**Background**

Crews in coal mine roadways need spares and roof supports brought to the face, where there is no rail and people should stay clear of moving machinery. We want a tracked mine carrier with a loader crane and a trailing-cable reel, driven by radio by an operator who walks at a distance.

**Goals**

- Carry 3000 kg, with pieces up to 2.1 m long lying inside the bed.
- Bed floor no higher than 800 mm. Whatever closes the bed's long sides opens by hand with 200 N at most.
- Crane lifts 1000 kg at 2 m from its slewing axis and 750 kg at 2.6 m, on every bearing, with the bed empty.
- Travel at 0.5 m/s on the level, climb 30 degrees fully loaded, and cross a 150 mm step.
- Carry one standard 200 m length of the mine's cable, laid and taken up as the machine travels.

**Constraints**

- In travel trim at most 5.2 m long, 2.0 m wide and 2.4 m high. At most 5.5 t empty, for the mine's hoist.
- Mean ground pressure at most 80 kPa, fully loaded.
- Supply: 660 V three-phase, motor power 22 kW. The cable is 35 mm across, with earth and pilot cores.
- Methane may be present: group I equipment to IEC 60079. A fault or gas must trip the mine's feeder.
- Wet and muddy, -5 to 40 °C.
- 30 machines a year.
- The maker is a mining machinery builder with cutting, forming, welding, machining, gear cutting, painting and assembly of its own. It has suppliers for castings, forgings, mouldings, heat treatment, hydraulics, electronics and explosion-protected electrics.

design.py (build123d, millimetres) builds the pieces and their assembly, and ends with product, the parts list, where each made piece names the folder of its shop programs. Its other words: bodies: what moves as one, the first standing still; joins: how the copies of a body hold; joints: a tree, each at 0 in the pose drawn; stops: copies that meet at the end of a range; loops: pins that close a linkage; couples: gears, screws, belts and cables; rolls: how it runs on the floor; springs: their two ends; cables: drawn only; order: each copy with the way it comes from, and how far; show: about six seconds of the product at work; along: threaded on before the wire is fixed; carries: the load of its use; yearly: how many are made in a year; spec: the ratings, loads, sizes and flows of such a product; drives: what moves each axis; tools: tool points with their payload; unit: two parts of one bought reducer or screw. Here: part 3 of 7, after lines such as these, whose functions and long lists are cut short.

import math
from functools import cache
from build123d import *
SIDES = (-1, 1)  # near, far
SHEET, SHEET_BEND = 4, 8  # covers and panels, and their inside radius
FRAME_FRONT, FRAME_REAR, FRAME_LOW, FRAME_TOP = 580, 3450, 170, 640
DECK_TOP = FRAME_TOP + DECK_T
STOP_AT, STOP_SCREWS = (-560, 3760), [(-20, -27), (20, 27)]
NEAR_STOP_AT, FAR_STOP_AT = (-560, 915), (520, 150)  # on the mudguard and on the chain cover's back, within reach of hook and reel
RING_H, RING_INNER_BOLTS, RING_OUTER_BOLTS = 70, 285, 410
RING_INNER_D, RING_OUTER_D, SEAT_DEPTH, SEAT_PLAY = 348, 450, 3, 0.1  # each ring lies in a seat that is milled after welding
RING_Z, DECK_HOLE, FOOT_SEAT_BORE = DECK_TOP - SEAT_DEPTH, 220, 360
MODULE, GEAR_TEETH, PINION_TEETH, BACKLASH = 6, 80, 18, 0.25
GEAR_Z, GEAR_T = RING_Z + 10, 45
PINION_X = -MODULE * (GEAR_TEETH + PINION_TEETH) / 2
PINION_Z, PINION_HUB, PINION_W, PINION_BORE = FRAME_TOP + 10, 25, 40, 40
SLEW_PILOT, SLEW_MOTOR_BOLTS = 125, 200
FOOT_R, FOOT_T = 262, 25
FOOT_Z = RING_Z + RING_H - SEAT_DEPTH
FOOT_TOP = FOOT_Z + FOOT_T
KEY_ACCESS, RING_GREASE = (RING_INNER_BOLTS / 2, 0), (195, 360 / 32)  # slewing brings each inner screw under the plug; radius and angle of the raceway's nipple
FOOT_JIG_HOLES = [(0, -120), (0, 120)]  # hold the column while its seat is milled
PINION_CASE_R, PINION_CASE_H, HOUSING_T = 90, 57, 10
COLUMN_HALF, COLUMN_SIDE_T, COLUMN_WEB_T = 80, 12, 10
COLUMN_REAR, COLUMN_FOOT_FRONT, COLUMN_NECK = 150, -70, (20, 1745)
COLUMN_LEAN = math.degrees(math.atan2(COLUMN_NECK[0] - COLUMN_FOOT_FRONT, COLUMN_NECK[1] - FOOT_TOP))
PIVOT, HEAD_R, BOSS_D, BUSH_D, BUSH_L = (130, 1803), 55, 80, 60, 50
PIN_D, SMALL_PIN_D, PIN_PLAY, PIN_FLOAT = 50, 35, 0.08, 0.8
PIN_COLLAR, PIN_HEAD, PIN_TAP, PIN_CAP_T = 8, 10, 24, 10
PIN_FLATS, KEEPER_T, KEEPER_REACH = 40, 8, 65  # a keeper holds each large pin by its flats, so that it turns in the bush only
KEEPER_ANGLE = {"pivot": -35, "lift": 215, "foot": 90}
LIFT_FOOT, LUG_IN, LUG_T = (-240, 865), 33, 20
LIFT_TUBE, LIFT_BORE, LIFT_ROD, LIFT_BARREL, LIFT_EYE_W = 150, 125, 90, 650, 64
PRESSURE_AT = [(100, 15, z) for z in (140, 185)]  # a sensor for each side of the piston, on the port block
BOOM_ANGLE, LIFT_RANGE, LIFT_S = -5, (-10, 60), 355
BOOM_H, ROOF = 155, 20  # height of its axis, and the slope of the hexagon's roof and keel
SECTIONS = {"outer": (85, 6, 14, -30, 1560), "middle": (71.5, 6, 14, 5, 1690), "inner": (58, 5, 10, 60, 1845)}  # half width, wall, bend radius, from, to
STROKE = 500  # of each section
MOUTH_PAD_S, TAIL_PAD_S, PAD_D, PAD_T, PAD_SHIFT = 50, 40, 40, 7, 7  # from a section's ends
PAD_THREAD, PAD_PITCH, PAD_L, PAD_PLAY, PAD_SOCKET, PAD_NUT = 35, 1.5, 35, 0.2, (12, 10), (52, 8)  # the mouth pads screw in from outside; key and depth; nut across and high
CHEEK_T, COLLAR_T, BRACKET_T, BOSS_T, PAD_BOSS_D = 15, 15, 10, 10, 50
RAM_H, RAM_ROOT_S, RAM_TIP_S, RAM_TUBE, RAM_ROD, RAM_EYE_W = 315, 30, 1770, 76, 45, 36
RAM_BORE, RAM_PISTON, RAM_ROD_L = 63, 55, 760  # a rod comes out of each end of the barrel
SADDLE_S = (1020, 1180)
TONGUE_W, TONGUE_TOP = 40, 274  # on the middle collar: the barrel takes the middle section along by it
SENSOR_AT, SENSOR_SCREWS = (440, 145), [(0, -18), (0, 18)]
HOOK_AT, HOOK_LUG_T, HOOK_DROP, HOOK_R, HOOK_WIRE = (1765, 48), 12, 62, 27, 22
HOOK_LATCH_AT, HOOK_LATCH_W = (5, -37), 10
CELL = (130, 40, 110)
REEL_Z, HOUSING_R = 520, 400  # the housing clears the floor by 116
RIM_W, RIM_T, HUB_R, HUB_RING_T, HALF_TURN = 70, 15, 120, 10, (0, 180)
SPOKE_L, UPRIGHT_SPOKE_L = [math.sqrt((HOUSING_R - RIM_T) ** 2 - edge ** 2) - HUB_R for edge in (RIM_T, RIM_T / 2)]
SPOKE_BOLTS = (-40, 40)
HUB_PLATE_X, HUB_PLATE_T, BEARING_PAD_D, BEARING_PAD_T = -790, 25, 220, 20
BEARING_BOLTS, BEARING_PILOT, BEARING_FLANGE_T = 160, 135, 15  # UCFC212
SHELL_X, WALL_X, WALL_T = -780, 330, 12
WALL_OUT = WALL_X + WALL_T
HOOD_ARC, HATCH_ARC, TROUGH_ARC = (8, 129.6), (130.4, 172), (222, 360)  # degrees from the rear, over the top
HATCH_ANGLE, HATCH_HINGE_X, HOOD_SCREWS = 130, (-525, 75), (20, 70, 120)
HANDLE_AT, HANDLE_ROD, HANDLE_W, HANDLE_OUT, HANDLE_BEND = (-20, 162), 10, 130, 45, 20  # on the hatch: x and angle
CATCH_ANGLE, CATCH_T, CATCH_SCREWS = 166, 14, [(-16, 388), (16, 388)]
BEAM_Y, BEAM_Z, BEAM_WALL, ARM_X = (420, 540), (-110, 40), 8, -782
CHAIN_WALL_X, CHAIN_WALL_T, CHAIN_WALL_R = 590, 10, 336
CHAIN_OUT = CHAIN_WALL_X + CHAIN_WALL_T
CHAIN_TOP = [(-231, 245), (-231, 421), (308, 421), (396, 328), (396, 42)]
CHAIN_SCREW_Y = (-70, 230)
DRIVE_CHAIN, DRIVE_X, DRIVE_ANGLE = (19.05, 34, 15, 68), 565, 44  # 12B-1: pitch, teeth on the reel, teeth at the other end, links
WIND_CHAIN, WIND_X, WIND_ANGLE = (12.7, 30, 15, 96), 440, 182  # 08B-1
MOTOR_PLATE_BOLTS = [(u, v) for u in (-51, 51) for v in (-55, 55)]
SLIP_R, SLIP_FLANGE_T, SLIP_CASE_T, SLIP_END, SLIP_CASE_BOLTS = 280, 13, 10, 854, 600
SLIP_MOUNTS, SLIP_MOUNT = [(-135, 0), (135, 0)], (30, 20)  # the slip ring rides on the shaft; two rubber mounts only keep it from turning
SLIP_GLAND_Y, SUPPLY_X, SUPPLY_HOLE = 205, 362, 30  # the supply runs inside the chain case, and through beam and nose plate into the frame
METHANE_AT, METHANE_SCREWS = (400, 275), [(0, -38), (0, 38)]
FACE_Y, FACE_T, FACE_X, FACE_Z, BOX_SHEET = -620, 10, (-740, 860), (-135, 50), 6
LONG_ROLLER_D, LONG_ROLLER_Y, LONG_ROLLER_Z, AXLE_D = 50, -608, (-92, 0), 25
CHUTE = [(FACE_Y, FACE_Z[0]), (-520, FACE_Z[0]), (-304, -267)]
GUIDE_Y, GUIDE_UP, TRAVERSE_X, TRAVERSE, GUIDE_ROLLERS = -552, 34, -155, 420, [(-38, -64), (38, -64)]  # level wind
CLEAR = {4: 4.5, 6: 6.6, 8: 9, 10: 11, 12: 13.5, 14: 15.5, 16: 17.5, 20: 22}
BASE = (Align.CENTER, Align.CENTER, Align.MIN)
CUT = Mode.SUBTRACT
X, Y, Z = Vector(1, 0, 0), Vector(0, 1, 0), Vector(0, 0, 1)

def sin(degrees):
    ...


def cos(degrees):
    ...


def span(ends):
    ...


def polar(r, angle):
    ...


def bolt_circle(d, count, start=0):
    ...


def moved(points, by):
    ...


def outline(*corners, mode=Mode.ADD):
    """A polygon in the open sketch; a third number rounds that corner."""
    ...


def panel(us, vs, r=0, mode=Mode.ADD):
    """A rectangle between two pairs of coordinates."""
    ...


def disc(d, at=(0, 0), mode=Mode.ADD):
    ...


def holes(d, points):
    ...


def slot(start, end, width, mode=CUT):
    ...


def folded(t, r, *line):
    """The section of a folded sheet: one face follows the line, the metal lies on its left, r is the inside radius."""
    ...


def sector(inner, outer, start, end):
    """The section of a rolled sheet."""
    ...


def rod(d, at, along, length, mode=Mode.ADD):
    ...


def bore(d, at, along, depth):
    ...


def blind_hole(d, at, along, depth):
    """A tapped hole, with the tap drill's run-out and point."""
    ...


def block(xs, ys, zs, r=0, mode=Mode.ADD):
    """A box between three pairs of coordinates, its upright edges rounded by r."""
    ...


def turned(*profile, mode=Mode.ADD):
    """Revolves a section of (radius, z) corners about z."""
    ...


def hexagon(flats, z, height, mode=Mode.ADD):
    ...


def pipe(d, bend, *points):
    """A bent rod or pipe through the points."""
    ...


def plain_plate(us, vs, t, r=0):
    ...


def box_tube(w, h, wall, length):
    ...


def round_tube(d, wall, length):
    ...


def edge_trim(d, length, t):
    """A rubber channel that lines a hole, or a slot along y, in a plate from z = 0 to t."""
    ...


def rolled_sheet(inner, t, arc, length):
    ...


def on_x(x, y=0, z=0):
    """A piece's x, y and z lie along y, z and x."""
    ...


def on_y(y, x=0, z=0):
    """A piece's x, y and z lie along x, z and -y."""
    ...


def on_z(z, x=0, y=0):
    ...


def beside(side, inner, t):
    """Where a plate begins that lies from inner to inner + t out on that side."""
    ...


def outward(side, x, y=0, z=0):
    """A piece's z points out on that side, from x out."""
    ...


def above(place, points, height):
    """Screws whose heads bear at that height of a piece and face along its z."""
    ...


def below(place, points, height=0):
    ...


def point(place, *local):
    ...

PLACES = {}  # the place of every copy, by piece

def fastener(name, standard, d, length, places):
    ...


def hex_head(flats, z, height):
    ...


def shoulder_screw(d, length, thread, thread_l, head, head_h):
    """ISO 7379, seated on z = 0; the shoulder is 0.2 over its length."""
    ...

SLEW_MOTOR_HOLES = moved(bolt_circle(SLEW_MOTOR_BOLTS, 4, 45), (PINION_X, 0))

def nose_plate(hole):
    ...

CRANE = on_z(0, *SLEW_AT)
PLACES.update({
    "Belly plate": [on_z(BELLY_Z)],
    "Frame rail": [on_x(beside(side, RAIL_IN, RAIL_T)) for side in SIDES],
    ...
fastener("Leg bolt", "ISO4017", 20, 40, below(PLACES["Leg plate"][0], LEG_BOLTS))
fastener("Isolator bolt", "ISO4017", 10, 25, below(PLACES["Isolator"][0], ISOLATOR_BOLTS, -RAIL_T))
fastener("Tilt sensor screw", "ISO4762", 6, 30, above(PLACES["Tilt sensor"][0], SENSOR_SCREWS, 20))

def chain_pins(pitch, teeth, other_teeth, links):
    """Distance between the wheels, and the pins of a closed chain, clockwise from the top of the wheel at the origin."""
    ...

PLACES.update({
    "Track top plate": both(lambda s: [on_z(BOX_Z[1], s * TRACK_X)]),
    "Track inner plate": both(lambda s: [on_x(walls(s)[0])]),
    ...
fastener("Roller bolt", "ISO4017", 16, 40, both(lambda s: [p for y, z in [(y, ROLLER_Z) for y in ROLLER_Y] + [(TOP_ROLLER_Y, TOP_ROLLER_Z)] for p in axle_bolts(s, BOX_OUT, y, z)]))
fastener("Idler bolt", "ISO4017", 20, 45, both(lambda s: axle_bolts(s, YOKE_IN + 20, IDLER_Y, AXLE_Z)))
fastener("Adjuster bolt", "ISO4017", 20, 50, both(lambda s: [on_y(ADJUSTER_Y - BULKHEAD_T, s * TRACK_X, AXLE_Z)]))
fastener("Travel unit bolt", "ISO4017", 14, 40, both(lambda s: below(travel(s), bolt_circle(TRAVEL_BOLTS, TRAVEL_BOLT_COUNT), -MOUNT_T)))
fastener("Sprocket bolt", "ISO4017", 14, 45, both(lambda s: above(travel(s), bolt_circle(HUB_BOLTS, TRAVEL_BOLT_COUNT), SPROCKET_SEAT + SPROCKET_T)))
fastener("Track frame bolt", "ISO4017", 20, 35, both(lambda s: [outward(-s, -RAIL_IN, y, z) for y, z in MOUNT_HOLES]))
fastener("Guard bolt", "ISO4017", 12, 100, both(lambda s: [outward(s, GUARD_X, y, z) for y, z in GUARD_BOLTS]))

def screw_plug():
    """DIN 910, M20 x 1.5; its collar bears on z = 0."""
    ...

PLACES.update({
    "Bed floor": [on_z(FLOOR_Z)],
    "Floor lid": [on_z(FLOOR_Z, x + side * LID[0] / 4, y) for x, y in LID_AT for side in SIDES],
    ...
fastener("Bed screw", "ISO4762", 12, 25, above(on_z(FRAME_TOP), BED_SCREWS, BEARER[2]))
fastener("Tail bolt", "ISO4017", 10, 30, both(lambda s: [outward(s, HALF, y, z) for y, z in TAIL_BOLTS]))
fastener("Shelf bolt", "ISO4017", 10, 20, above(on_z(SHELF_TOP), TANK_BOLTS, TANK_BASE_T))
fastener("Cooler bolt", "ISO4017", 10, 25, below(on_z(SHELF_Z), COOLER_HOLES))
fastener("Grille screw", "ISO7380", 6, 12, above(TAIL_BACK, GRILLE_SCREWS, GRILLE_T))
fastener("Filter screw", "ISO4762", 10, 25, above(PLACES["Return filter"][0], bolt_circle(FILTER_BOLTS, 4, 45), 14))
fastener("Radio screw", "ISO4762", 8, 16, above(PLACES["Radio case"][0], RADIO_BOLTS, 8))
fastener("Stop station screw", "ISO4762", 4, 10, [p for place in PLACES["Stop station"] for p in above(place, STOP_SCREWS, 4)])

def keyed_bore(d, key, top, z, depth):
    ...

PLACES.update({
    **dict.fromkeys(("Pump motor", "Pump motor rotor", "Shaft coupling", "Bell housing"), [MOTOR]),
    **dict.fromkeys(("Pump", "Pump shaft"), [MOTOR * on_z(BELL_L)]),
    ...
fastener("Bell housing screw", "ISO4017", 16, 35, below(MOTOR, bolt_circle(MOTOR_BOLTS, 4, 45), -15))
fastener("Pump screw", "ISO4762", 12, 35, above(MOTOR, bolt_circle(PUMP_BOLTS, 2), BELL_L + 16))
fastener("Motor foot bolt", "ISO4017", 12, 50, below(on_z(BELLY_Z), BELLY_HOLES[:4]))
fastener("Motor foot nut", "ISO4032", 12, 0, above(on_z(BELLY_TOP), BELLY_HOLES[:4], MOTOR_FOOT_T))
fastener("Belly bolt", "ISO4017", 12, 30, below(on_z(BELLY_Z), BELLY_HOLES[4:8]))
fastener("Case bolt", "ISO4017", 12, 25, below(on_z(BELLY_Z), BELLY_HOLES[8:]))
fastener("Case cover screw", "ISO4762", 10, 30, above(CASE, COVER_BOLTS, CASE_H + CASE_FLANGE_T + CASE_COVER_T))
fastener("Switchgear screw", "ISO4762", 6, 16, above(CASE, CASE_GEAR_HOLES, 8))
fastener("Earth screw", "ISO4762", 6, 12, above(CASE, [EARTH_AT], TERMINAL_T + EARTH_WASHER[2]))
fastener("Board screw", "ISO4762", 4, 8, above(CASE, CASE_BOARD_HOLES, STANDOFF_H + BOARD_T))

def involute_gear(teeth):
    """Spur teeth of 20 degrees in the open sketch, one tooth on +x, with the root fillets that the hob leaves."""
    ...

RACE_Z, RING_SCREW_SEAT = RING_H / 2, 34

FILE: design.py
@cache
def make_slewing_outer_ring():
    """Its teeth are cut true to its raceway."""
    r, low, step = RING_INNER_D / 2 + 0.1, GEAR_Z - RING_Z, FOOT_SEAT_BORE / 2 + 2
    with BuildPart() as ring:
        with BuildSketch(Plane.XY.offset(low)):
            involute_gear(GEAR_TEETH)
        extrude(amount=GEAR_T)
        rod(RING_OUTER_D, (0, 0, low), Z, RING_H - low)
        turned((0, low), (r, low), (r, RACE_Z - 10), (r + 6, RACE_Z), (r, RACE_Z + 10), (r, RING_H - 8), (step, RING_H - 8), (step, RING_H), (0, RING_H), mode=CUT)
        for at in bolt_circle(RING_OUTER_BOLTS, 16):
            bore(16, (*at, RING_H), -Z, 35)
        bore(6, (*polar(*RING_GREASE), RING_H), -Z, RING_H - RACE_Z)  # grease port
    return ring.part


PINION_HUB_D, PINION_KEY, PINION_KEY_TOP = 80, 12, 23.3  # keyway to DIN 6885


@cache
def make_slew_pinion():
    with BuildPart() as pinion:
        with BuildSketch(Plane.XY.offset(PINION_HUB)):
            involute_gear(PINION_TEETH)
        extrude(amount=PINION_W)
        Cylinder(PINION_HUB_D / 2, PINION_HUB, align=BASE)
        keyed_bore(PINION_BORE, PINION_KEY, PINION_KEY_TOP, 0, PINION_HUB + PINION_W)
        bore(10, (0, 0, PINION_HUB / 2), -X, PINION_HUB_D / 2)
    return pinion.part


@cache
def make_slew_motor():
    """Its flange's face on z = 0, the shaft up."""
    with BuildPart() as motor:
        block((-90, 90), (-90, 90), (-20, 0), 18)
        turned((0, -300), (32, -300), (32, -270), (62, -270, 8), (62, -150), (74, -150), (74, -20), (SLEW_PILOT / 2 - 0.03, -20), (SLEW_PILOT / 2 - 0.03, 8), (0, 8))
        block((-40, 40), (0, 85), (-250, -180), 6)  # port block with the holding valves
        turned((0, -140), (30.1, -140), (30.1, -60), (20.05, -60), (20.05, 8), (0, 8), mode=CUT)
        for at in bolt_circle(SLEW_MOTOR_BOLTS, 4, 45):
            bore(CLEAR[12], (*at, 0), -Z, 20)
    return motor.part


@cache
def make_slew_motor_shaft():
    start, r = PINION_Z - FRAME_TOP, PINION_BORE / 2 - 0.01
    with BuildPart() as shaft:
        turned((0, -139.8), (30, -139.8), (30, -60.2), (r, -60.2), (r, start + PINION_HUB + PINION_W), (0, start + PINION_HUB + PINION_W))
        block((0, PINION_KEY_TOP - 0.3), (0.02 - PINION_KEY / 2, PINION_KEY / 2 - 0.02), (start + 3, start + PINION_HUB + PINION_W - 3))  # key
    return shaft.part


SLEW_HOUSING_ARC, PINION_CASE_ARC = (-162.5, 162.5), (64, 296)
NIPPLE_X = -MODULE * PINION_TEETH / 2  # over the pinion's teeth


@cache
def make_slew_housing():
    return rolled_sheet(FOOT_R - HOUSING_T, HOUSING_T, SLEW_HOUSING_ARC, FOOT_Z - DECK_TOP - 3)


@cache
def make_pinion_case():
    return rolled_sheet(PINION_CASE_R - HOUSING_T, HOUSING_T, PINION_CASE_ARC, PINION_CASE_H)


@cache
def make_pinion_lid():
    with BuildPart() as lid:
        with BuildSketch():
            Circle(PINION_CASE_R)
            disc(2 * FOOT_R + 6, (-PINION_X, 0), CUT)
            disc(8, (NIPPLE_X, 0), CUT)
        extrude(amount=SHEET)
    return lid.part


@cache
def make_grease_nipple():
    """DIN 71412 A, M8 x 1; its hexagon stands on z = 0."""
    with BuildPart() as nipple:
        hexagon(9, 0, 3)
        turned((0, -5.5), (4, -5.5), (4, 0), (3, 3), (2.45, 4.4), (2.45, 5.8), (3.25, 6.8), (3.25, 7.9), (1.6, 10.5), (0, 10.5))
    return nipple.part


# ---------------------------------------------------------------- Column and lift cylinder

COLUMN_IN = COLUMN_HALF - COLUMN_SIDE_T
WEB_INSET = 8
HOSE_SLOT, HOSE_SLOT_AT = 50, (20, 355)  # hoses of the lift cylinder
FRONT_WEB_L = math.dist((COLUMN_FOOT_FRONT, FOOT_TOP), COLUMN_NECK) - 5


@cache
def make_column_foot():
    with BuildPart() as foot:
        with BuildSketch():
            Circle(FOOT_R)
            outline((-150, -200), (-75, -310, 30), (75, -310, 30), (150, -200))
            RectangleRounded(110, 90, 30, mode=CUT)  # hoses
            holes(CLEAR[16], bolt_circle(RING_OUTER_BOLTS, 16))
            disc(20, KEY_ACCESS, CUT)
            holes(CLEAR[8], FOOT_JIG_HOLES)
            disc(8, polar(*RING_GREASE), CUT)
        extrude(amount=FOOT_T)
        with BuildSketch():  # seat of the outer ring
            disc(RING_OUTER_D + SEAT_PLAY)
            disc(FOOT_SEAT_BORE, mode=CUT)
        extrude(amount=SEAT_DEPTH, mode=CUT)
    return foot.part


@cache
def make_access_plug():
    return screw_plug()


@cache
def make_column_side():
    with BuildPart() as side:
        with BuildSketch():
            outline((COLUMN_FOOT_FRONT, FOOT_TOP), (COLUMN_REAR, FOOT_TOP), (COLUMN_REAR, PIVOT[1] - 140), moved([polar(HEAD_R - 1, -15)], PIVOT)[0], moved([polar(HEAD_R - 1, 135)], PIVOT)[0], COLUMN_NECK)
            disc(2 * HEAD_R, PIVOT)
            disc(BOSS_D + 0.4, PIVOT, CUT)
        extrude(amount=COLUMN_SIDE_T)
    return side.part


@cache
def make_column_back():
    return plain_plate((-COLUMN_IN, COLUMN_IN), (FOOT_TOP, PIVOT[1] - 60), COLUMN_WEB_T)


@cache
def make_column_front():
    with BuildPart() as web:
        with BuildSketch():
            panel((-COLUMN_IN, COLUMN_IN), (0, FRONT_WEB_L))
            with Locations(HOSE_SLOT_AT):
                SlotCenterToCenter(HOSE_SLOT, HOSE_SLOT, rotation=90, mode=CUT)
        extrude(amount=COLUMN_WEB_T)
    return web.part


@cache
def make_column_grommet():
    return edge_trim(HOSE_SLOT, HOSE_SLOT, COLUMN_WEB_T)


@cache
def make_pivot_boss():
    with BuildPart() as boss:
        r, length = BUSH_D / 2, 2 * COLUMN_HALF
        turned((r + 1, 0), (BOSS_D / 2, 0), (BOSS_D / 2, length), (r + 1, length), (r, length - 1), (r, 1))
        bore(8, (0, 0, length / 2), X, BOSS_D)  # grease goes into the room between the bushes
    return boss.part


BUSH_FLANGE, BUSH_FLANGE_D, BUSH_SEAT, BUSH_BORE = SECTIONS["outer"][0] - COLUMN_HALF - 0.6, 76, BUSH_D + 0.09, PIN_D + 0.12  # the bore closes by 0.08 as it is pressed in


@cache
def make_pivot_bush():
    """Its flange seats on z = 0; pressed in."""
    r, bore_r = BUSH_SEAT / 2, BUSH_BORE / 2
    with BuildPart() as bush:
        turned((bore_r, -BUSH_L), (r - 1, -BUSH_L), (r, 1 - BUSH_L), (r, 0), (BUSH_FLANGE_D / 2, 0), (BUSH_FLANGE_D / 2, BUSH_FLANGE), (bore_r + 1, BUSH_FLANGE), (bore_r, BUSH_FLANGE - 1))
    return bush.part


WEB_FOOT_Y = COLUMN_FOOT_FRONT + WEB_INSET


@cache
def make_cylinder_lug():
    with BuildPart() as lug:
        with BuildSketch():
            outline((-300, FOOT_TOP), (WEB_FOOT_Y, FOOT_TOP), moved([polar(230, 90 - COLUMN_LEAN)], (WEB_FOOT_Y, FOOT_TOP))[0], (-150, LIFT_FOOT[1] + 58, 60), (-300, LIFT_FOOT[1] + 58, 55))
            disc(PIN_D, LIFT_FOOT, CUT)
            holes(12, moved([polar(KEEPER_REACH, -KEEPER_ANGLE["foot"])], LIFT_FOOT))
        extrude(amount=LUG_T)
    return lug.part


def pin(d, grip, keeper=0):
    """Its head seats on z = 0, the shank runs along +z and takes the cap's bolt; two flats lie in a keeper of that thickness."""
    r, end = (d - PIN_PLAY) / 2, grip + keeper + PIN_FLOAT
    head = r + PIN_COLLAR
    with BuildPart() as part:
        turned((0, -PIN_HEAD), (head - 1, -PIN_HEAD), (head, 1 - PIN_HEAD), (head, 0), (r - 1, 0, 1), (r - 1, 4, 1), (r, 4), (r, end - 1), (r - 1, end), (0, end))
        blind_hole(12, (0, 0, end), -Z, PIN_TAP)
        if keeper:
            for way in SIDES:
                block((-d, d), sorted((way * PIN_FLATS / 2, way * d)), (grip - 1, end), mode=CUT)
    return part.part


@cache
def make_pin_keeper():
    with BuildPart() as keeper:
        with BuildSketch():
            outline((-38, -46, 35), (KEEPER_REACH + 16, -14, 15), (KEEPER_REACH + 16, 14, 15), (-38, 46, 35))
            with BuildSketch(mode=CUT):
                disc(PIN_D + 0.3)
                Rectangle(2 * PIN_D, PIN_FLATS + 0.3, mode=Mode.INTERSECT)
            disc(CLEAR[12], (KEEPER_REACH, 0), CUT)
        extrude(amount=KEEPER_T)
    return keeper.part


def pin_cap(d):
    with BuildPart() as cap:
        with BuildSketch():
            disc(d + 2 * PIN_COLLAR)
            disc(CLEAR[12], mode=CUT)
        extrude(amount=PIN_CAP_T)
    return cap.part


CHEEK_IN = SECTIONS["outer"][0]
CHEEK_OUT, LUG_OUT, BRACKET_OUT = CHEEK_IN + CHEEK_T, LUG_IN + LUG_T, SECTIONS["inner"][0] + BRACKET_T


@cache
def make_boom_pin():
    return pin(PIN_D, 2 * CHEEK_OUT, KEEPER_T)


@cache
def make_foot_pin():
    return pin(PIN_D, 2 * LUG_OUT, KEEPER_T)


@cache
def make_root_pin():
    return pin(SMALL_PIN_D, 2 * CHEEK_OUT)


@cache
def make_tip_pin():
    return pin(SMALL_PIN_D, 2 * BRACKET_OUT)


@cache
def make_large_pin_cap():
    return pin_cap(PIN_D)


@cache
def make_small_pin_cap():
    return pin_cap(SMALL_PIN_D)


LIFT_SLEEVE = (63.5, 6.35, CHEEK_IN - LIFT_EYE_W / 2 - 0.5)
ROOT_SLEEVE = (48, 6, CHEEK_IN - RAM_EYE_W / 2 - 0.5)
TIP_SLEEVE = (48, 6, SECTIONS["inner"][0] - RAM_EYE_W / 2 - 0.5)


@cache
def make_lift_sleeve():
    return round_tube(*LIFT_SLEEVE)


@cache
def make_root_sleeve():
    return round_tube(*ROOT_SLEEVE)


@cache
def make_tip_sleeve():
    return round_tube(*TIP_SLEEVE)


def cylinder_eye(pin_d, width, z, neck):
    """An eye about x at that z, and its neck, which runs on to z + neck."""
    rod(2 * pin_d, (-width / 2, 0, z), X, width)
    block((-width / 2, width / 2), (-0.8 * pin_d, 0.8 * pin_d), sorted((z, z + neck)))
    bore(pin_d + 0.05, (-width / 2, 0, z), X, width)


LIFT_TOP = (PIVOT[0] - LIFT_S * cos(BOOM_ANGLE), PIVOT[1] + LIFT_S * sin(BOOM_ANGLE))
LIFT_L = math.dist(LIFT_FOOT, LIFT_TOP)
LIFT_LEAN = math.degrees(math.atan2(LIFT_TOP[0] - LIFT_FOOT[0], LIFT_TOP[1] - LIFT_FOOT[1]))
LIFT_STROKE, LIFT_OUT = 400, 36  # its stroke, and how much of it is out as drawn


@cache
def make_lift_barrel():
    """Along z from its foot pin, with its pipes and counterbalance valve."""
    r = LIFT_TUBE / 2
    with BuildPart() as barrel:
        turned((0, 70), (r - 8, 70), (r, 78), (r, LIFT_BARREL - 45), (r + 5, LIFT_BARREL - 45), (r + 5, LIFT_BARREL - 4), (r + 1, LIFT_BARREL), (0, LIFT_BARREL))
        cylinder_eye(PIN_D, LIFT_EYE_W, 0, 72)
        rod(8, (0, 2 - PIN_D, 0), -Y, 14)  # grease nipple
        block((-48, 48), (-r - 40, -r + 20), (62, 150), 5)  # counterbalance valve
        for x, z in ((-26, 82), (26, 82), (-26, 128), (26, 128)):
            rod(16, (x, -r - 40, z), -Y, 6)
        block((r - 15, r + 45), (-55, 15), (110, 330), 5)  # port block
        for at in PRESSURE_AT:
            bore(14, at, -Y, 14)
        pipe(14, 25, (r + 20, -30, 330), (r + 20, -30, 375), (r + 20, -90, 375), (r + 20, -90, 110), (48, -90, 110))
        rod(30, (0, 0, LIFT_BARREL - 75), -X, r + 38)  # rod-side port
        pipe(14, 40, (-r - 22, 0, LIFT_BARREL - 75), (-r - 22, 0, 330), (-r + 5, -62, 200), (-35, -r - 15, 148))
        turned((0, 95), (LIFT_BORE / 2, 95), (LIFT_BORE / 2, 160 + LIFT_STROKE), (LIFT_ROD / 2 + 0.05, 160 + LIFT_STROKE), (LIFT_ROD / 2 + 0.05, LIFT_BARREL), (0, LIFT_BARREL), mode=CUT)
    return barrel.part


@cache
def make_lift_rod():
    start = 95 + LIFT_OUT
    with BuildPart() as part:
        turned((0, start), (LIFT_BORE / 2 - 0.05, start), (LIFT_BORE / 2 - 0.05, start + 65), (LIFT_ROD / 2, start + 65), (LIFT_ROD / 2, LIFT_L - 48), (0, LIFT_L - 48))
        cylinder_eye(PIN_D, LIFT_EYE_W, LIFT_L, -50)
        rod(8, (0, 2 - PIN_D, LIFT_L), -Y, 14)  # grease nipple
    return part.part


@cache
def make_pressure_sensor():
    """Its hexagon seats on z = 0."""
    with BuildPart() as sensor:
        hex_head(22, 0, 10)
        turned((0, -12), (6, -12), (7, -11), (7, 0), (10.5, 0), (10.5, 45, 2), (6, 45), (6, 56), (0, 56))
    return sensor.part


# ---------------------------------------------------------------- Telescopic boom

INSIDE = {"outer": "middle", "middle": "inner"}
OUTSIDE = {inner: outer for outer, inner in INSIDE.items()}
PAD_FACES = [(0, 0), (90 - ROOF, -PAD_SHIFT), (ROOF - 90, PAD_SHIFT)]  # on one half: the way a face looks, and the pad's shift along it


def pad_place(face, distance, s):
    """On a face of the half at +x, that far from the axis; z looks outward."""
    angle, shift = face
    return Plane(Vector(*polar(distance, angle), s) + Vector(polar(shift, angle + 90)), x_dir=Z, z_dir=(*polar(1, angle), 0)).location


def hex_outline(half, r, mode=Mode.ADD):
    """The boom's section about its axis, every face that far from it."""
    side, ridge = half * math.tan(math.radians(45 - ROOF / 2)), half / cos(ROOF)
    outline((half, -side, r), (half, side, r), (0, ridge), (-half, side, r), (-half, -side, r), (0, -ridge), mode=mode)


def boom_holes(name):
    """Where a half is tapped for its tail pads."""
    half, _, _, start, _ = SECTIONS[name]
    return [pad_place(face, half, start + TAIL_PAD_S) for face in PAD_FACES] if name in OUTSIDE else []


def boom_half(name):
    """One of two like halves, welded along ridge and keel; z is s."""
    half, wall, bend, start, end = SECTIONS[name]
    inner = half - wall
    side, ridge = inner * math.tan(math.radians(45 - ROOF / 2)), inner / cos(ROOF)
    mouth = [pad_place(face, half, end - MOUTH_PAD_S) for face in PAD_FACES] if name in INSIDE else []
    with BuildPart() as sheet:
        with BuildSketch(Plane.XY.offset(start)):
            folded(wall, bend, (0, ridge), (inner, side), (inner, -side), (0, -ridge))
        extrude(amount=end - start)
        for d, places in ((6, boom_holes(name)), (PAD_THREAD + 1, mouth)):
            for place in places:
                bore(d, place.position, -place.z_axis.direction, wall)
    return sheet.part


@cache
def make_outer_boom_half():
    return boom_half("outer")


@cache
def make_middle_boom_half():
    return boom_half("middle")


@cache
def make_inner_boom_half():
    return boom_half("inner")


def collar(name):
    half, wall, bend, _, _ = SECTIONS[name]
    with BuildPart() as frame:
        with BuildSketch():
            hex_outline(half + 16, bend + wall + 6)
            if name == "middle":
                panel((-TONGUE_W / 2, TONGUE_W / 2), (0, TONGUE_TOP - BOOM_H), 4)
            hex_outline(half + 0.03, bend + wall, CUT)
        extrude(amount=COLLAR_T)
    return frame.part


@cache
def make_outer_collar():
    return collar("outer")


@cache
def make_middle_collar():
    return collar("middle")


@cache
def make_boom_back_plate():
    half, wall, bend, _, _ = SECTIONS["outer"]
    with BuildPart() as plate:
        with BuildSketch():
            hex_outline(half - wall - 0.2, bend)
            disc(30, mode=CUT)  # breathes as the sections run out
        extrude(amount=wall)
    return plate.part


@cache
def make_boom_tip_cap():
    with BuildPart() as cap:
        with BuildSketch():
            hex_outline(SECTIONS["inner"][0] + 12, 18)
        extrude(amount=10)
    return cap.part


@cache
def make_pad_boss():
    with BuildPart() as boss:
        with BuildSketch():
            disc(PAD_BOSS_D)
            disc(PAD_THREAD, mode=CUT)
        extrude(amount=BOSS_T)
    return boss.part


PAD_SOCKET_DRILL = PAD_SOCKET[1] + 3


@cache
def make_mouth_pad():
    """A threaded plug whose face, on z = 0, bears on the next section. It is set to its play, and can be screwed in by 3 as it wears."""
    r, key, floor = PAD_THREAD / 2, PAD_SOCKET[0] / 2, PAD_L - PAD_SOCKET_DRILL
    with BuildPart() as pad:
        turned((0, 0), (r - 1.5, 0), (r, 1.5), (r, PAD_L - 1.5), (r - 1.5, PAD_L), (key, PAD_L), (key, floor), (0, floor - 0.6 * key))
        hexagon(PAD_SOCKET[0], PAD_L - PAD_SOCKET[1], PAD_SOCKET[1], CUT)
    return pad.part


@cache
def make_pad_nut():
    """Slotted lock nut KM 7."""
    r, height = PAD_NUT[0] / 2, PAD_NUT[1]
    with BuildPart() as nut:
        turned((PAD_THREAD / 2, 0), (r - 4, 0), (r, 2.3), (r, height), (PAD_THREAD / 2, height))
        with PolarLocations(r, 4, 45):
            Box(4, 5, height, align=BASE, mode=CUT)
    return nut.part


PAD_SINK = 1.4  # wear before the screw's head shows
PAD_SINK_D = 2.24 * 6 + 2 * PAD_SINK


@cache
def make_tail_pad():
    """Its back is faced at assembly to suit the section that it runs in."""
    with BuildPart() as pad:
        turned((CLEAR[6] / 2, 0), (PAD_D / 2, 0), (PAD_D / 2, PAD_T - 1), (PAD_D / 2 - 1, PAD_T), (PAD_SINK_D / 2, PAD_T), (CLEAR[6] / 2, PAD_T - (PAD_SINK_D - CLEAR[6]) / 2))
    return pad.part


def cheek(near):
    """In s and h."""
    with BuildPart() as plate:
        with BuildSketch():
            outline((-58, -58, 50), (470, -58, 80), (850, 135, 45), (800, 198, 30), (72, 198, 10), (72, RAM_H + 38, 36), (-12, RAM_H + 38, 36), (-12, 198), (-26, 198), (-58, 40, 60))
            holes(PIN_D, [(0, 0), (LIFT_S, 0)])
            disc(SMALL_PIN_D, (RAM_ROOT_S, RAM_H), CUT)
            if near:
                holes(6, moved(SENSOR_SCREWS, SENSOR_AT))
                holes(12, [polar(KEEPER_REACH, KEEPER_ANGLE["pivot"])] + moved([polar(KEEPER_REACH, KEEPER_ANGLE["lift"])], (LIFT_S, 0)))
        extrude(amount=CHEEK_T)
    return plate.part


@cache
def make_near_cheek():
    return cheek(True)


@cache
def make_far_cheek():
    return cheek(False)


@cache
def make_tip_bracket():
    """In s and h, from under the tip pin."""
    with BuildPart() as plate:
        with BuildSketch():
            outline((-48, BOOM_H - 45, 14), (55, BOOM_H - 45, 14), (42, RAM_H + 38, 36), (-38, RAM_H + 38, 36))
            disc(SMALL_PIN_D, (0, RAM_H), CUT)
            disc(26, (-5, BOOM_H - 10), CUT)  # plug weld
        extrude(amount=BRACKET_T)
    return plate.part


def astride(name, half, top):
    """The outline of a plate that stands across a section's roof."""
    ridge = SECTIONS[name][0] / cos(ROOF)
    eaves = ridge - half * sin(ROOF) / cos(ROOF)
    outline((-half, eaves), (0, ridge), (half, eaves), (half, top), (-half, top))


@cache
def make_tip_web():
    with BuildPart() as web:
        with BuildSketch():
            astride("inner", SECTIONS["inner"][0], RAM_H - BOOM_H - 36)
        extrude(amount=BRACKET_T)
    return web.part


@cache
def make_cylinder_saddle():
    with BuildPart() as saddle:
        with BuildSketch():
            astride("outer", 48, RAM_H - BOOM_H - 22)
            disc(RAM_TUBE + 6, (0, RAM_H - BOOM_H), CUT)
        extrude(amount=COLLAR_T)
    return saddle.part


@cache
def make_hook_lug():
    """About the hook's pin."""
    half, wall = SECTIONS["inner"][:2]
    keel = BOOM_H - (half - wall) / cos(ROOF) - wall * cos(ROOF) - HOOK_AT[1]
    with BuildPart() as lug:
        with BuildSketch():
            outline((-55, keel), (-17, -22, 16), (17, -22, 16), (55, keel))
            disc(18, (0, 0.9), CUT)
        extrude(amount=HOOK_LUG_T)
    return lug.part


RAM_L, RAM_GLAND = RAM_TIP_S - RAM_ROOT_S, 110
RAM_PORT = 480  # hose block on the far side of the barrel
COLLAR_S = {name: SECTIONS[name][4] - COLLAR_T - 3 for name in INSIDE}


@cache
def make_extension_barrel():
    """Two cylinders back to back, closed, along z from the root pin; y up."""
    r, end, tongue = RAM_TUBE / 2, RAM_L - 70, COLLAR_S["middle"] - RAM_ROOT_S
    with BuildPart() as barrel:
        turned((0, RAM_GLAND), (r - 3, RAM_GLAND), (r, RAM_GLAND + 3), (r, end - 3), (r - 3, end), (0, end))
        block((-45, 45), (r - 12, r + 42), (end - 115, end - 15), 4)  # holding and sequence valves
        for z in (RAM_GLAND + 50, RAM_GLAND + 190):
            block((-14, 14), (r - 6, r + 30), (z - 16, z + 16), 3)  # port and pipe clamp
        rod(14, (0, r + 18, RAM_GLAND + 50), Z, end - RAM_GLAND - 155)
        for z in (700, 1150):
            block((-11, 11), (r - 4, r + 28), (z - 8, z + 8))
        block((r - 12, r + 26), (-16, 22), (RAM_PORT - 30, RAM_PORT + 30), 3)
        rod(12, (r + 10, 14, RAM_PORT), Z, end - RAM_PORT - 65)
        block((r - 8, r + 20), (4, r), (end - 85, end - 55))
        block((-30, 30), (-r - 22, -20), (tongue - 10, end - 3), 3)  # socket for the tongue
        block((-TONGUE_W / 2 - 0.25, TONGUE_W / 2 + 0.25), (-r - 22, TONGUE_TOP - RAM_H + 1), (tongue - 0.25, tongue + COLLAR_T + 0.25), mode=CUT)
        for pin_z, way in ((0, 1), (RAM_L, -1)):
            bore(RAM_ROD + 0.1, (0, 0, pin_z), Z * way, RAM_ROD_L)
            bore(RAM_BORE, (0, 0, pin_z + way * RAM_ROD_L), Z * -way, STROKE + RAM_PISTON)
    return barrel.part


@cache
def make_extension_rod():
    r, piston = RAM_BORE / 2 - 0.05, RAM_ROD_L - RAM_PISTON
    with BuildPart() as part:
        turned((0, 30), (RAM_ROD / 2, 30), (RAM_ROD / 2, piston), (r, piston), (r, RAM_ROD_L), (0, RAM_ROD_L))
        cylinder_eye(SMALL_PIN_D, RAM_EYE_W, 0, 40)
    return part.part


def sensor_case():
    with BuildPart() as sensor:
        block((-34, 34), (-28, 28), (0, 30), 5)
        for at in SENSOR_SCREWS:
            bore(CLEAR[6], (*at, 0), Z, 30)
            bore(11, (*at, 20), Z, 10)
    return sensor.part


@cache
def make_angle_sensor():
    return sensor_case()


@cache
def make_tilt_sensor():
    return sensor_case()


CLEVIS_HALF, HOOK_TIP = 20, (4, 16)  # radius and height of the tip


@cache
def make_hook():
    """It hangs from its pin, which lies along x; the throat opens to the rear."""
    with BuildPart() as hook:
        with BuildSketch(Plane.YZ.offset(-CLEVIS_HALF)):
            outline((-19, 19, 18), (19, 19, 18), (19, -14), (-6, -44, 6), (-34, -44, 8))
        extrude(amount=2 * CLEVIS_HALF)
        block((-HOOK_LUG_T / 2 - 0.5, HOOK_LUG_T / 2 + 0.5), (-50, 50), (-30, 30), mode=CUT)
        with BuildSketch(Plane((0, 0, -HOOK_DROP), x_dir=(0, *polar(1, 125)), z_dir=(0, *polar(1, 35)))):
            with Locations((HOOK_R, 0)):
                Circle(HOOK_WIRE / 2)
        revolve(axis=Axis((0, 0, -HOOK_DROP), X), revolution_arc=235)
        with Locations((0, HOOK_R, -HOOK_DROP)):
            Cone(HOOK_WIRE / 2, *HOOK_TIP, align=BASE)
        for side in SIDES:  # ears and rivet of the latch
            with BuildSketch(Plane.YZ.offset(side * (HOOK_LATCH_W / 2 + 0.2))):
                slot(HOOK_LATCH_AT, (-2, -35), 8, Mode.ADD)
            extrude(amount=3 * side)
        rod(3, (-HOOK_LATCH_W / 2 - 3, *HOOK_LATCH_AT), X, HOOK_LATCH_W + 6)
        bore(16.05, (0, 0, 0), -X, CLEVIS_HALF)
        bore(16.05, (0, 0, 0), X, CLEVIS_HALF - 12)
        bore(12, (0, 0, 0), X, CLEVIS_HALF)
    return hook.part


@cache
def make_hook_latch():
    """Its spring presses it against the inside of the hook's tip."""
    foot, way = Vector(HOOK_R - HOOK_WIRE / 2, -HOOK_DROP), Vector(HOOK_WIRE / 2 - HOOK_TIP[0], HOOK_TIP[1]).normalized()
    with BuildPart() as flap:
        with BuildSketch(Plane.YZ.offset(-HOOK_LATCH_W / 2)):
            disc(7, HOOK_LATCH_AT)
            slot(HOOK_LATCH_AT, foot + way * 7.5 + Z.cross(way) * 1.5, 3, Mode.ADD)
            disc(3.1, HOOK_LATCH_AT, CUT)
        extrude(amount=HOOK_LATCH_W)
    return flap.part


@cache
def make_hook_pin():
    return shoulder_screw(16, 2 * CLEVIS_HALF - 12, 12, 16, 24, 11)


EYE_RING, EYE_WIRE, EYE_UP = 28, 16, 35  # DIN 580 M20

@cache
def make_eye_bolt():
    with BuildPart() as bolt:
        turned((0, -30), (8.5, -30), (10, -28.5), (10, 0), (20, 0), (20, 6.3), (4.5, 14), (0, 14))
        with Locations(Location((0, 0, EYE_UP), (90, 0, 0))):
            Torus(EYE_RING, EYE_WIRE / 2)
    return bolt.part


@cache
def make_load_cell():
    """S-beam; its top on z = 0."""
    w, t, h = CELL
    with BuildPart() as cell:
        with BuildSketch(Plane.XZ.offset(-t / 2)):
            panel((-w / 2, w / 2), (-h, 0), 3)
            for way in SIDES:
                slot((way * w, -h / 2 - way * 18), (-way * 16, -h / 2 - way * 18), 6)
        extrude(amount=t)
        for way in SIDES:
            bore(24, (0, way * t / 2, -h / 2), Y * -way, 4)  # sealed gauge pockets
            bore(20, (0, 0, (way - 1) * h / 2), Z * -way, 32)
        rod(14, (w / 2, 0, -h / 2), X, 24)  # aerial
    return cell.part


PINION = CRANE * Location((PINION_X, 0, 0), (0, 0, 180 / PINION_TEETH))
FRONT_WEB = CRANE * Location((0, WEB_FOOT_Y, FOOT_TOP), (-COLUMN_LEAN, 0, 0)) * on_y(COLUMN_WEB_T, z=1)
LIFT = CRANE * Location((0, *LIFT_FOOT), (-LIFT_LEAN, 0, 0))
BOOM = CRANE * Plane((0, *PIVOT), x_dir=X, z_dir=(0, -cos(BOOM_ANGLE), sin(BOOM_ANGLE))).location  # x across, y is h, z is s
BOOM_AXIS = BOOM * Location((0, BOOM_H, 0))
HALVES = [BOOM_AXIS * Location((0, 0, 0), (0, 0, turn)) for turn in (180, 0)]
HOOK = Location(point(BOOM, 0, HOOK_AT[1], HOOK_AT[0]))
CELL_TOP = HOOK * on_z(-HOOK_DROP - HOOK_R + (HOOK_WIRE + EYE_WIRE) / 2 - EYE_RING - EYE_UP)
FLIP = Location((0, 0, 0), (180, 0, 0))


def on_boom(x, s=0, h=0):
    """A piece's x and y are s and h; its z runs from x toward the near side."""
    return BOOM * Plane((x, h, s), x_dir=Z, z_dir=-X).location


def boom_plates(inner, t, s=0, h=0):
    return [on_boom(beside(side, inner, t) + t, s, h) for side in SIDES]


def pads(name, distance, s):
    return [half * pad_place(face, SECTIONS[name][0] + distance, s) for half in HALVES for face in PAD_FACES]


def mouth(name, distance):
    return pads(name, distance, SECTIONS[name][4] - MOUTH_PAD_S)


PINS = {  # place, and length from head to cap
    "Boom pin": [(on_boom(CHEEK_OUT, s) * Rot(Z=KEEPER_ANGLE[name]), 2 * CHEEK_OUT + KEEPER_T) for name, s in (("pivot", 0), ("lift", LIFT_S))],
    "Foot pin": [(CRANE * outward(-1, -LUG_OUT, *LIFT_FOOT) * Rot(Z=KEEPER_ANGLE["foot"]), 2 * LUG_OUT + KEEPER_T)],
    "Root pin": [(on_boom(CHEEK_OUT, RAM_ROOT_S, RAM_H), 2 * CHEEK_OUT)],
    "Tip pin": [(on_boom(BRACKET_OUT, RAM_TIP_S, RAM_H), 2 * BRACKET_OUT)],
}
CAPS = [place * on_z(grip + PIN_FLOAT) for pins in PINS.values() for place, grip in pins]
PLACES.update({
    "Slew housing": [CRANE * on_z(DECK_TOP)],
    "Pinion case": [CRANE * on_z(DECK_TOP, PINION_X)],
    "Pinion lid": [CRANE * on_z(DECK_TOP + PINION_CASE_H, PINION_X)],
    **dict.fromkeys(("Slewing inner ring", "Slewing outer ring"), [CRANE * on_z(RING_Z)]),
    "Slew motor": [CRANE * on_z(FRAME_TOP, PINION_X)],
    "Slew motor shaft": [PINION * on_z(FRAME_TOP)],
    "Slew pinion": [PINION * on_z(PINION_Z)],
    "Column foot": [CRANE * on_z(FOOT_Z)],
    "Access plug": [CRANE * on_z(FOOT_TOP, *KEY_ACCESS)],
    "Column side": [CRANE * on_x(beside(s, COLUMN_IN, COLUMN_SIDE_T)) for s in SIDES],
    "Column back": [CRANE * on_y(COLUMN_REAR - WEB_INSET)],
    "Column front": [FRONT_WEB],
    "Column grommet": [FRONT_WEB * on_z(0, *HOSE_SLOT_AT)],
    "Grease nipple": [CRANE * on_z(DECK_TOP + PINION_CASE_H + SHEET, PINION_X + NIPPLE_X), CRANE * Plane((0, PIVOT[0] + BOSS_D / 2, PIVOT[1]), x_dir=X, z_dir=Y).location,
                      CRANE * on_z(FOOT_TOP, *polar(*RING_GREASE))],
    "Pivot boss": [CRANE * on_x(-COLUMN_HALF, *PIVOT)],
    "Cylinder lug": [CRANE * on_x(beside(s, LUG_IN, LUG_T)) for s in SIDES],
    "Pivot bush": [CRANE * outward(s, COLUMN_HALF, *PIVOT) for s in SIDES],
    **dict.fromkeys(("Lift barrel", "Lift rod"), [LIFT]),
    **{name: [place for place, _ in pins] for name, pins in PINS.items()},
    "Pressure sensor": [LIFT * Plane(at, x_dir=X, z_dir=Y).location for at in PRESSURE_AT],
    "Pin keeper": [cap * on_z(-PIN_FLOAT - KEEPER_T) for cap in CAPS[:3]],
    "Large pin cap": CAPS[:3],
    "Small pin cap": CAPS[3:],
    "Lift sleeve": boom_plates(LIFT_EYE_W / 2 + 0.25, LIFT_SLEEVE[2], LIFT_S),
    "Root sleeve": boom_plates(RAM_EYE_W / 2 + 0.25, ROOT_SLEEVE[2], RAM_ROOT_S, RAM_H),
    "Tip sleeve": boom_plates(RAM_EYE_W / 2 + 0.25, TIP_SLEEVE[2], RAM_TIP_S, RAM_H),
    **dict.fromkeys(("Outer boom half", "Middle boom half", "Inner boom half"), HALVES),
    "Outer collar": [BOOM_AXIS * on_z(COLLAR_S["outer"])],
    "Middle collar": [BOOM_AXIS * on_z(COLLAR_S["middle"])],
    "Boom back plate": [BOOM_AXIS * on_z(SECTIONS["outer"][3] + 4)],
    "Boom tip cap": [BOOM_AXIS * on_z(SECTIONS["inner"][4])],
    "Pad boss": [p for name in INSIDE for p in mouth(name, 0)],
    "Mouth pad": [p for name in INSIDE for p in mouth(name, SECTIONS[INSIDE[name]][0] - SECTIONS[name][0] + PAD_PLAY)],
    "Pad nut": [p for name in INSIDE for p in mouth(name, BOSS_T)],
    "Tail pad": [p for name in OUTSIDE for p in pads(name, 0, SECTIONS[name][3] + TAIL_PAD_S)],
    "Near cheek": boom_plates(CHEEK_IN, CHEEK_T)[:1],
    "Far cheek": boom_plates(CHEEK_IN, CHEEK_T)[1:],
    "Tip bracket": boom_plates(SECTIONS["inner"][0], BRACKET_T, RAM_TIP_S),
    "Tip web": [BOOM_AXIS * on_z(RAM_TIP_S + 28)],
    "Cylinder saddle": [BOOM_AXIS * on_z(s) for s in SADDLE_S],
    "Hook lug": [on_boom(HOOK_LUG_T / 2, *HOOK_AT)],
    "Extension barrel": [BOOM * Location((0, RAM_H, RAM_ROOT_S))],
    "Extension rod": [BOOM * Location((0, RAM_H, RAM_ROOT_S)), BOOM * Location((0, RAM_H, RAM_TIP_S)) * FLIP],
    "Angle sensor": [on_boom(-CHEEK_OUT, *SENSOR_AT)],
    **dict.fromkeys(("Hook", "Hook latch"), [HOOK]),
    "Hook pin": [HOOK * outward(-1, 12 - CLEVIS_HALF)],
    "Load cell": [CELL_TOP],
    "Eye bolt": [CELL_TOP, CELL_TOP * on_z(-CELL[2]) * FLIP],
})
fastener("Slewing ring screw", "ISO4762", 16, 55, above(CRANE, bolt_circle(RING_INNER_BOLTS, 12), RING_Z + RING_SCREW_SEAT))
fastener("Column screw", "ISO4762", 16, 50, above(CRANE, bolt_circle(RING_OUTER_BOLTS, 16), FOOT_TOP))
fastener("Slew motor screw", "ISO4762", 12, 40, below(CRANE, SLEW_MOTOR_HOLES, FRAME_TOP - 20))
fastener("Pinion set screw", "ISO4026", 10, 16, [PINION * outward(-1, PINION_BORE / 2 - 0.01 + 16, 0, PINION_Z + PINION_HUB / 2)])
fastener("Pin bolt", "ISO4017", 12, 30, [cap * on_z(PIN_CAP_T) for cap in CAPS])
fastener("Keeper bolt", "ISO4017", 12, 20, [keeper * on_z(KEEPER_T, KEEPER_REACH) for keeper in PLACES["Pin keeper"]])
fastener("Tail pad screw", "ISO10642", 6, 12, [p * on_z(PAD_T - PAD_SINK) for p in PLACES["Tail pad"]])
fastener("Sensor screw", "ISO4762", 6, 30, above(PLACES["Angle sensor"][0], SENSOR_SCREWS, 20))


# ---------------------------------------------------------------- Reel housing

SHELL_R = HOUSING_R + SHEET
ROOF_X = (SHELL_X, WALL_OUT - 1)  # hood and hatch lie on the far wall's edge
DRIVE_DISTANCE, WIND_DISTANCE = chain_pins(*DRIVE_CHAIN)[0], chain_pins(*WIND_CHAIN)[0]
SCREW_AT = polar(WIND_DISTANCE, WIND_ANGLE)  # the level-wind screw
GUIDE_AT = (GUIDE_Y, SCREW_AT[1] + GUIDE_UP)
SCREW_BOLTS = moved([(0, -45), (0, 45)], SCREW_AT)
BOX_TOP = FACE_Z[1] - BOX_SHEET


@cache
def make_rim_half():
    return rolled_sheet(HOUSING_R - RIM_T, RIM_T, HALF_TURN, RIM_W)


@cache
def make_hub_ring_half():
    return rolled_sheet(HUB_R - HUB_RING_T, HUB_RING_T, HALF_TURN, RIM_W)


@cache
def make_hub_plate_half():
    with BuildPart() as plate:
        with BuildSketch():
            sector(BEARING_PILOT / 2 + 0.3, HUB_R - HUB_RING_T - 0.1, 0, 180)
            holes(16, bolt_circle(BEARING_BOLTS, 4, 45)[:2])
        extrude(amount=HUB_PLATE_T)
    return plate.part


@cache
def make_upright_spoke():
    return plain_plate((-UPRIGHT_SPOKE_L / 2, UPRIGHT_SPOKE_L / 2), (-RIM_W / 2, RIM_W / 2), RIM_T)


@cache
def make_split_spoke():
    with BuildPart() as flat:
        with BuildSketch():
            Rectangle(SPOKE_L, RIM_W)
            holes(CLEAR[12], [(u, 0) for u in SPOKE_BOLTS])
        extrude(amount=RIM_T)
    return flat.part


@cache
def make_reel_trough():
    return rolled_sheet(HOUSING_R, SHEET, TROUGH_ARC, WALL_X - SHELL_X)


HOOD_SCREW_Z = WALL_X + WALL_T / 2 - SHELL_X


@cache
def make_reel_hood():
    with BuildPart() as hood:
        add(rolled_sheet(HOUSING_R, SHEET, HOOD_ARC, span(ROOF_X)))
        for angle in HOOD_SCREWS:
            with Locations(Location((0, 0, HOOD_SCREW_Z), (0, 0, angle))):
                with Locations((HOUSING_R, 0, 5)):
                    Box(20, CLEAR[6] + 0.4, 17, mode=CUT)  # open to the edge, for the screw
    return hood.part


@cache
def make_reel_hatch():
    return rolled_sheet(HOUSING_R, SHEET, HATCH_ARC, span(ROOF_X))


@cache
def make_hatch_handle():
    with BuildPart() as handle:
        pipe(HANDLE_ROD, HANDLE_BEND, *[(way * HANDLE_W / 2, 0, z) for way, z in ((-1, 0), (-1, HANDLE_OUT), (1, HANDLE_OUT), (1, 0))])
    return handle.part


@cache
def make_hatch_catch():
    """About the reel's axis, its back on z = 0; its poles hold the shut hatch."""
    with BuildPart() as catch:
        with BuildSketch():
            panel((-23, 23), (HOUSING_R - 19, HOUSING_R - 4), 2)
            panel((-10, 10), (HOUSING_R - 10, HOUSING_R))
            Circle(HOUSING_R, mode=Mode.INTERSECT)
            holes(CLEAR[4], CATCH_SCREWS)
        extrude(amount=-CATCH_T)
    return catch.part


def level_wind_holes(far):
    if far:
        slot(SCREW_AT, (FACE_Y, SCREW_AT[1]), 34)  # the screw goes in from the front
    else:
        disc(34, SCREW_AT, CUT)
    holes(10, SCREW_BOLTS)
    disc(CLEAR[10] if far else AXLE_D + 0.4, GUIDE_AT, CUT)


@cache
def make_reel_far_wall():
    with BuildPart() as wall:
        with BuildSketch():
            Circle(HOUSING_R)
            sector(100, SHELL_R + 8, 200, 360)
            panel((0, BEAM_Y[0]), BEAM_Z)
            outline((0, BOX_TOP), (GUIDE_Y - 22, BOX_TOP), (GUIDE_Y - 22, FACE_Z[0]), *CHUTE[1:], (0, CHUTE[2][1]))
            disc(BEARING_PAD_D - 30, mode=CUT)
            level_wind_holes(True)
            holes(4, [point(Rot(Z=CATCH_ANGLE - 90), *at, 0)[:2] for at in CATCH_SCREWS])
        extrude(amount=WALL_T)
        for angle in HOOD_SCREWS:
            blind_hole(6, (*polar(HOUSING_R, angle), WALL_T / 2), (*polar(-1, angle), 0), 14)
    return wall.part


@cache
def make_bearing_pad():
    with BuildPart() as pad:
        with BuildSketch():
            disc(BEARING_PAD_D)
            disc(BEARING_PILOT + 0.6, mode=CUT)
            holes(16, bolt_circle(BEARING_BOLTS, 4, 45))
        extrude(amount=BEARING_PAD_T)
    return pad.part


@cache
def make_reel_arm():
    with BuildPart() as arm:
        with BuildSketch():
            outline((HOUSING_R + 2, BEAM_Z[1]), (HOUSING_R + 2, 0), (0, 0), polar(HOUSING_R + 7, -44), (BEAM_Y[1], BEAM_Z[0] - 8, 20), (BEAM_Y[1], BEAM_Z[1]))
            Circle(HOUSING_R, mode=CUT)
        extrude(amount=WALL_T)
    return arm.part


REEL_BEAM = (span(BEAM_Y), span(BEAM_Z), BEAM_WALL, CHAIN_WALL_X - ARM_X)


@cache
def make_reel_beam():
    with BuildPart() as beam:
        add(box_tube(*REEL_BEAM))
        bore(SUPPLY_HOLE, (-span(BEAM_Y) / 2, -sum(BEAM_Z) / 2, SUPPLY_X - ARM_X), X, span(BEAM_Y))
    return beam.part


@cache
def make_reel_mount_plate():
    return nose_plate(20)


def chain_screw_holes():
    for y in CHAIN_SCREW_Y:
        blind_hole(6, (y, CHAIN_TOP[1][1], CHAIN_WALL_T / 2), -Y, 14)


CHAIN_EDGE = [(y - math.copysign(1, y), z) for y, z in CHAIN_TOP]  # the cover has 1 of room at front and rear
CHAIN_CORNERS = [(*p, SHEET_BEND) for p in CHAIN_EDGE[1:4]]
DRIVE = Location((*polar(DRIVE_DISTANCE, DRIVE_ANGLE), 0), (0, 0, DRIVE_ANGLE))  # the reel motor, on the chain case's wall
DRIVE_BOLTS = [point(DRIVE, u, v, 0)[:2] for u, v in MOTOR_PLATE_BOLTS]


@cache
def make_chain_case_inner_wall():
    with BuildPart() as wall:
        with BuildSketch():
            outline(CHAIN_EDGE[0], *CHAIN_CORNERS, CHAIN_EDGE[4], (330, CHAIN_TOP[4][1]), (190, CHAIN_TOP[0][1], 60))
        extrude(amount=CHAIN_WALL_T)
        chain_screw_holes()
    return wall.part


@cache
def make_chain_case_outer_wall():
    with BuildPart() as wall:
        with BuildSketch():
            Circle(CHAIN_WALL_R)
            outline((CHAIN_EDGE[0][0], 0), *CHAIN_CORNERS, (CHAIN_EDGE[4][0], BEAM_Z[1]), (BEAM_Y[1], BEAM_Z[1]), (BEAM_Y[1], BEAM_Z[0]), (0, -300))
            disc(236, mode=CUT)  # bearing and sprockets go in here
            disc(32, (SLIP_GLAND_Y, 0), CUT)
            slot(polar(DRIVE_DISTANCE - 8, DRIVE_ANGLE), polar(DRIVE_DISTANCE + 4, DRIVE_ANGLE), 104)
            holes(10, DRIVE_BOLTS + bolt_circle(SLIP_CASE_BOLTS, 6, 30))
            holes(8, SLIP_MOUNTS)
        extrude(amount=CHAIN_WALL_T)
        chain_screw_holes()
    return wall.part


CHAIN_CASE_W = CHAIN_OUT - WALL_OUT
CHAIN_GUARD_ARC = (135, 171)
CHAIN_COVER_SCREWS = [(y, z) for y in CHAIN_SCREW_Y for z in (CHAIN_WALL_T / 2, CHAIN_CASE_W - CHAIN_WALL_T / 2)]


@cache
def make_chain_cover():
    with BuildPart() as cover:
        with BuildSketch():
            folded(SHEET, SHEET_BEND, *CHAIN_TOP)
        extrude(amount=CHAIN_CASE_W)
        with BuildSketch(Plane.XZ.offset(-CHAIN_TOP[1][1])):
            for y, z in CHAIN_COVER_SCREWS:
                slot((y, z), (y, z + (20 if z > 100 else -20)), 7, Mode.ADD)
        extrude(amount=-SHEET, mode=CUT)
        for x, z in moved(METHANE_SCREWS, METHANE_AT) + [(FAR_STOP_AT[0] - u, FAR_STOP_AT[1] + v) for u, v in STOP_SCREWS]:
            bore(4, (CHAIN_TOP[3][0], z, x - WALL_OUT), X, SHEET)
    return cover.part


@cache
def make_chain_guard():
    return rolled_sheet(CHAIN_WALL_R, SHEET, CHAIN_GUARD_ARC, CHAIN_CASE_W)


@cache
def make_methane_sensor():
    with BuildPart() as sensor:
        with BuildSketch():
            SlotOverall(96, 56, rotation=90)
            holes(CLEAR[4], METHANE_SCREWS)
        extrude(amount=6)
        turned((0, 6), (27, 6), (27, 70), (34, 70), (34, 100, 4), (20, 100), (20, 135, 6), (0, 135))
    return sensor.part
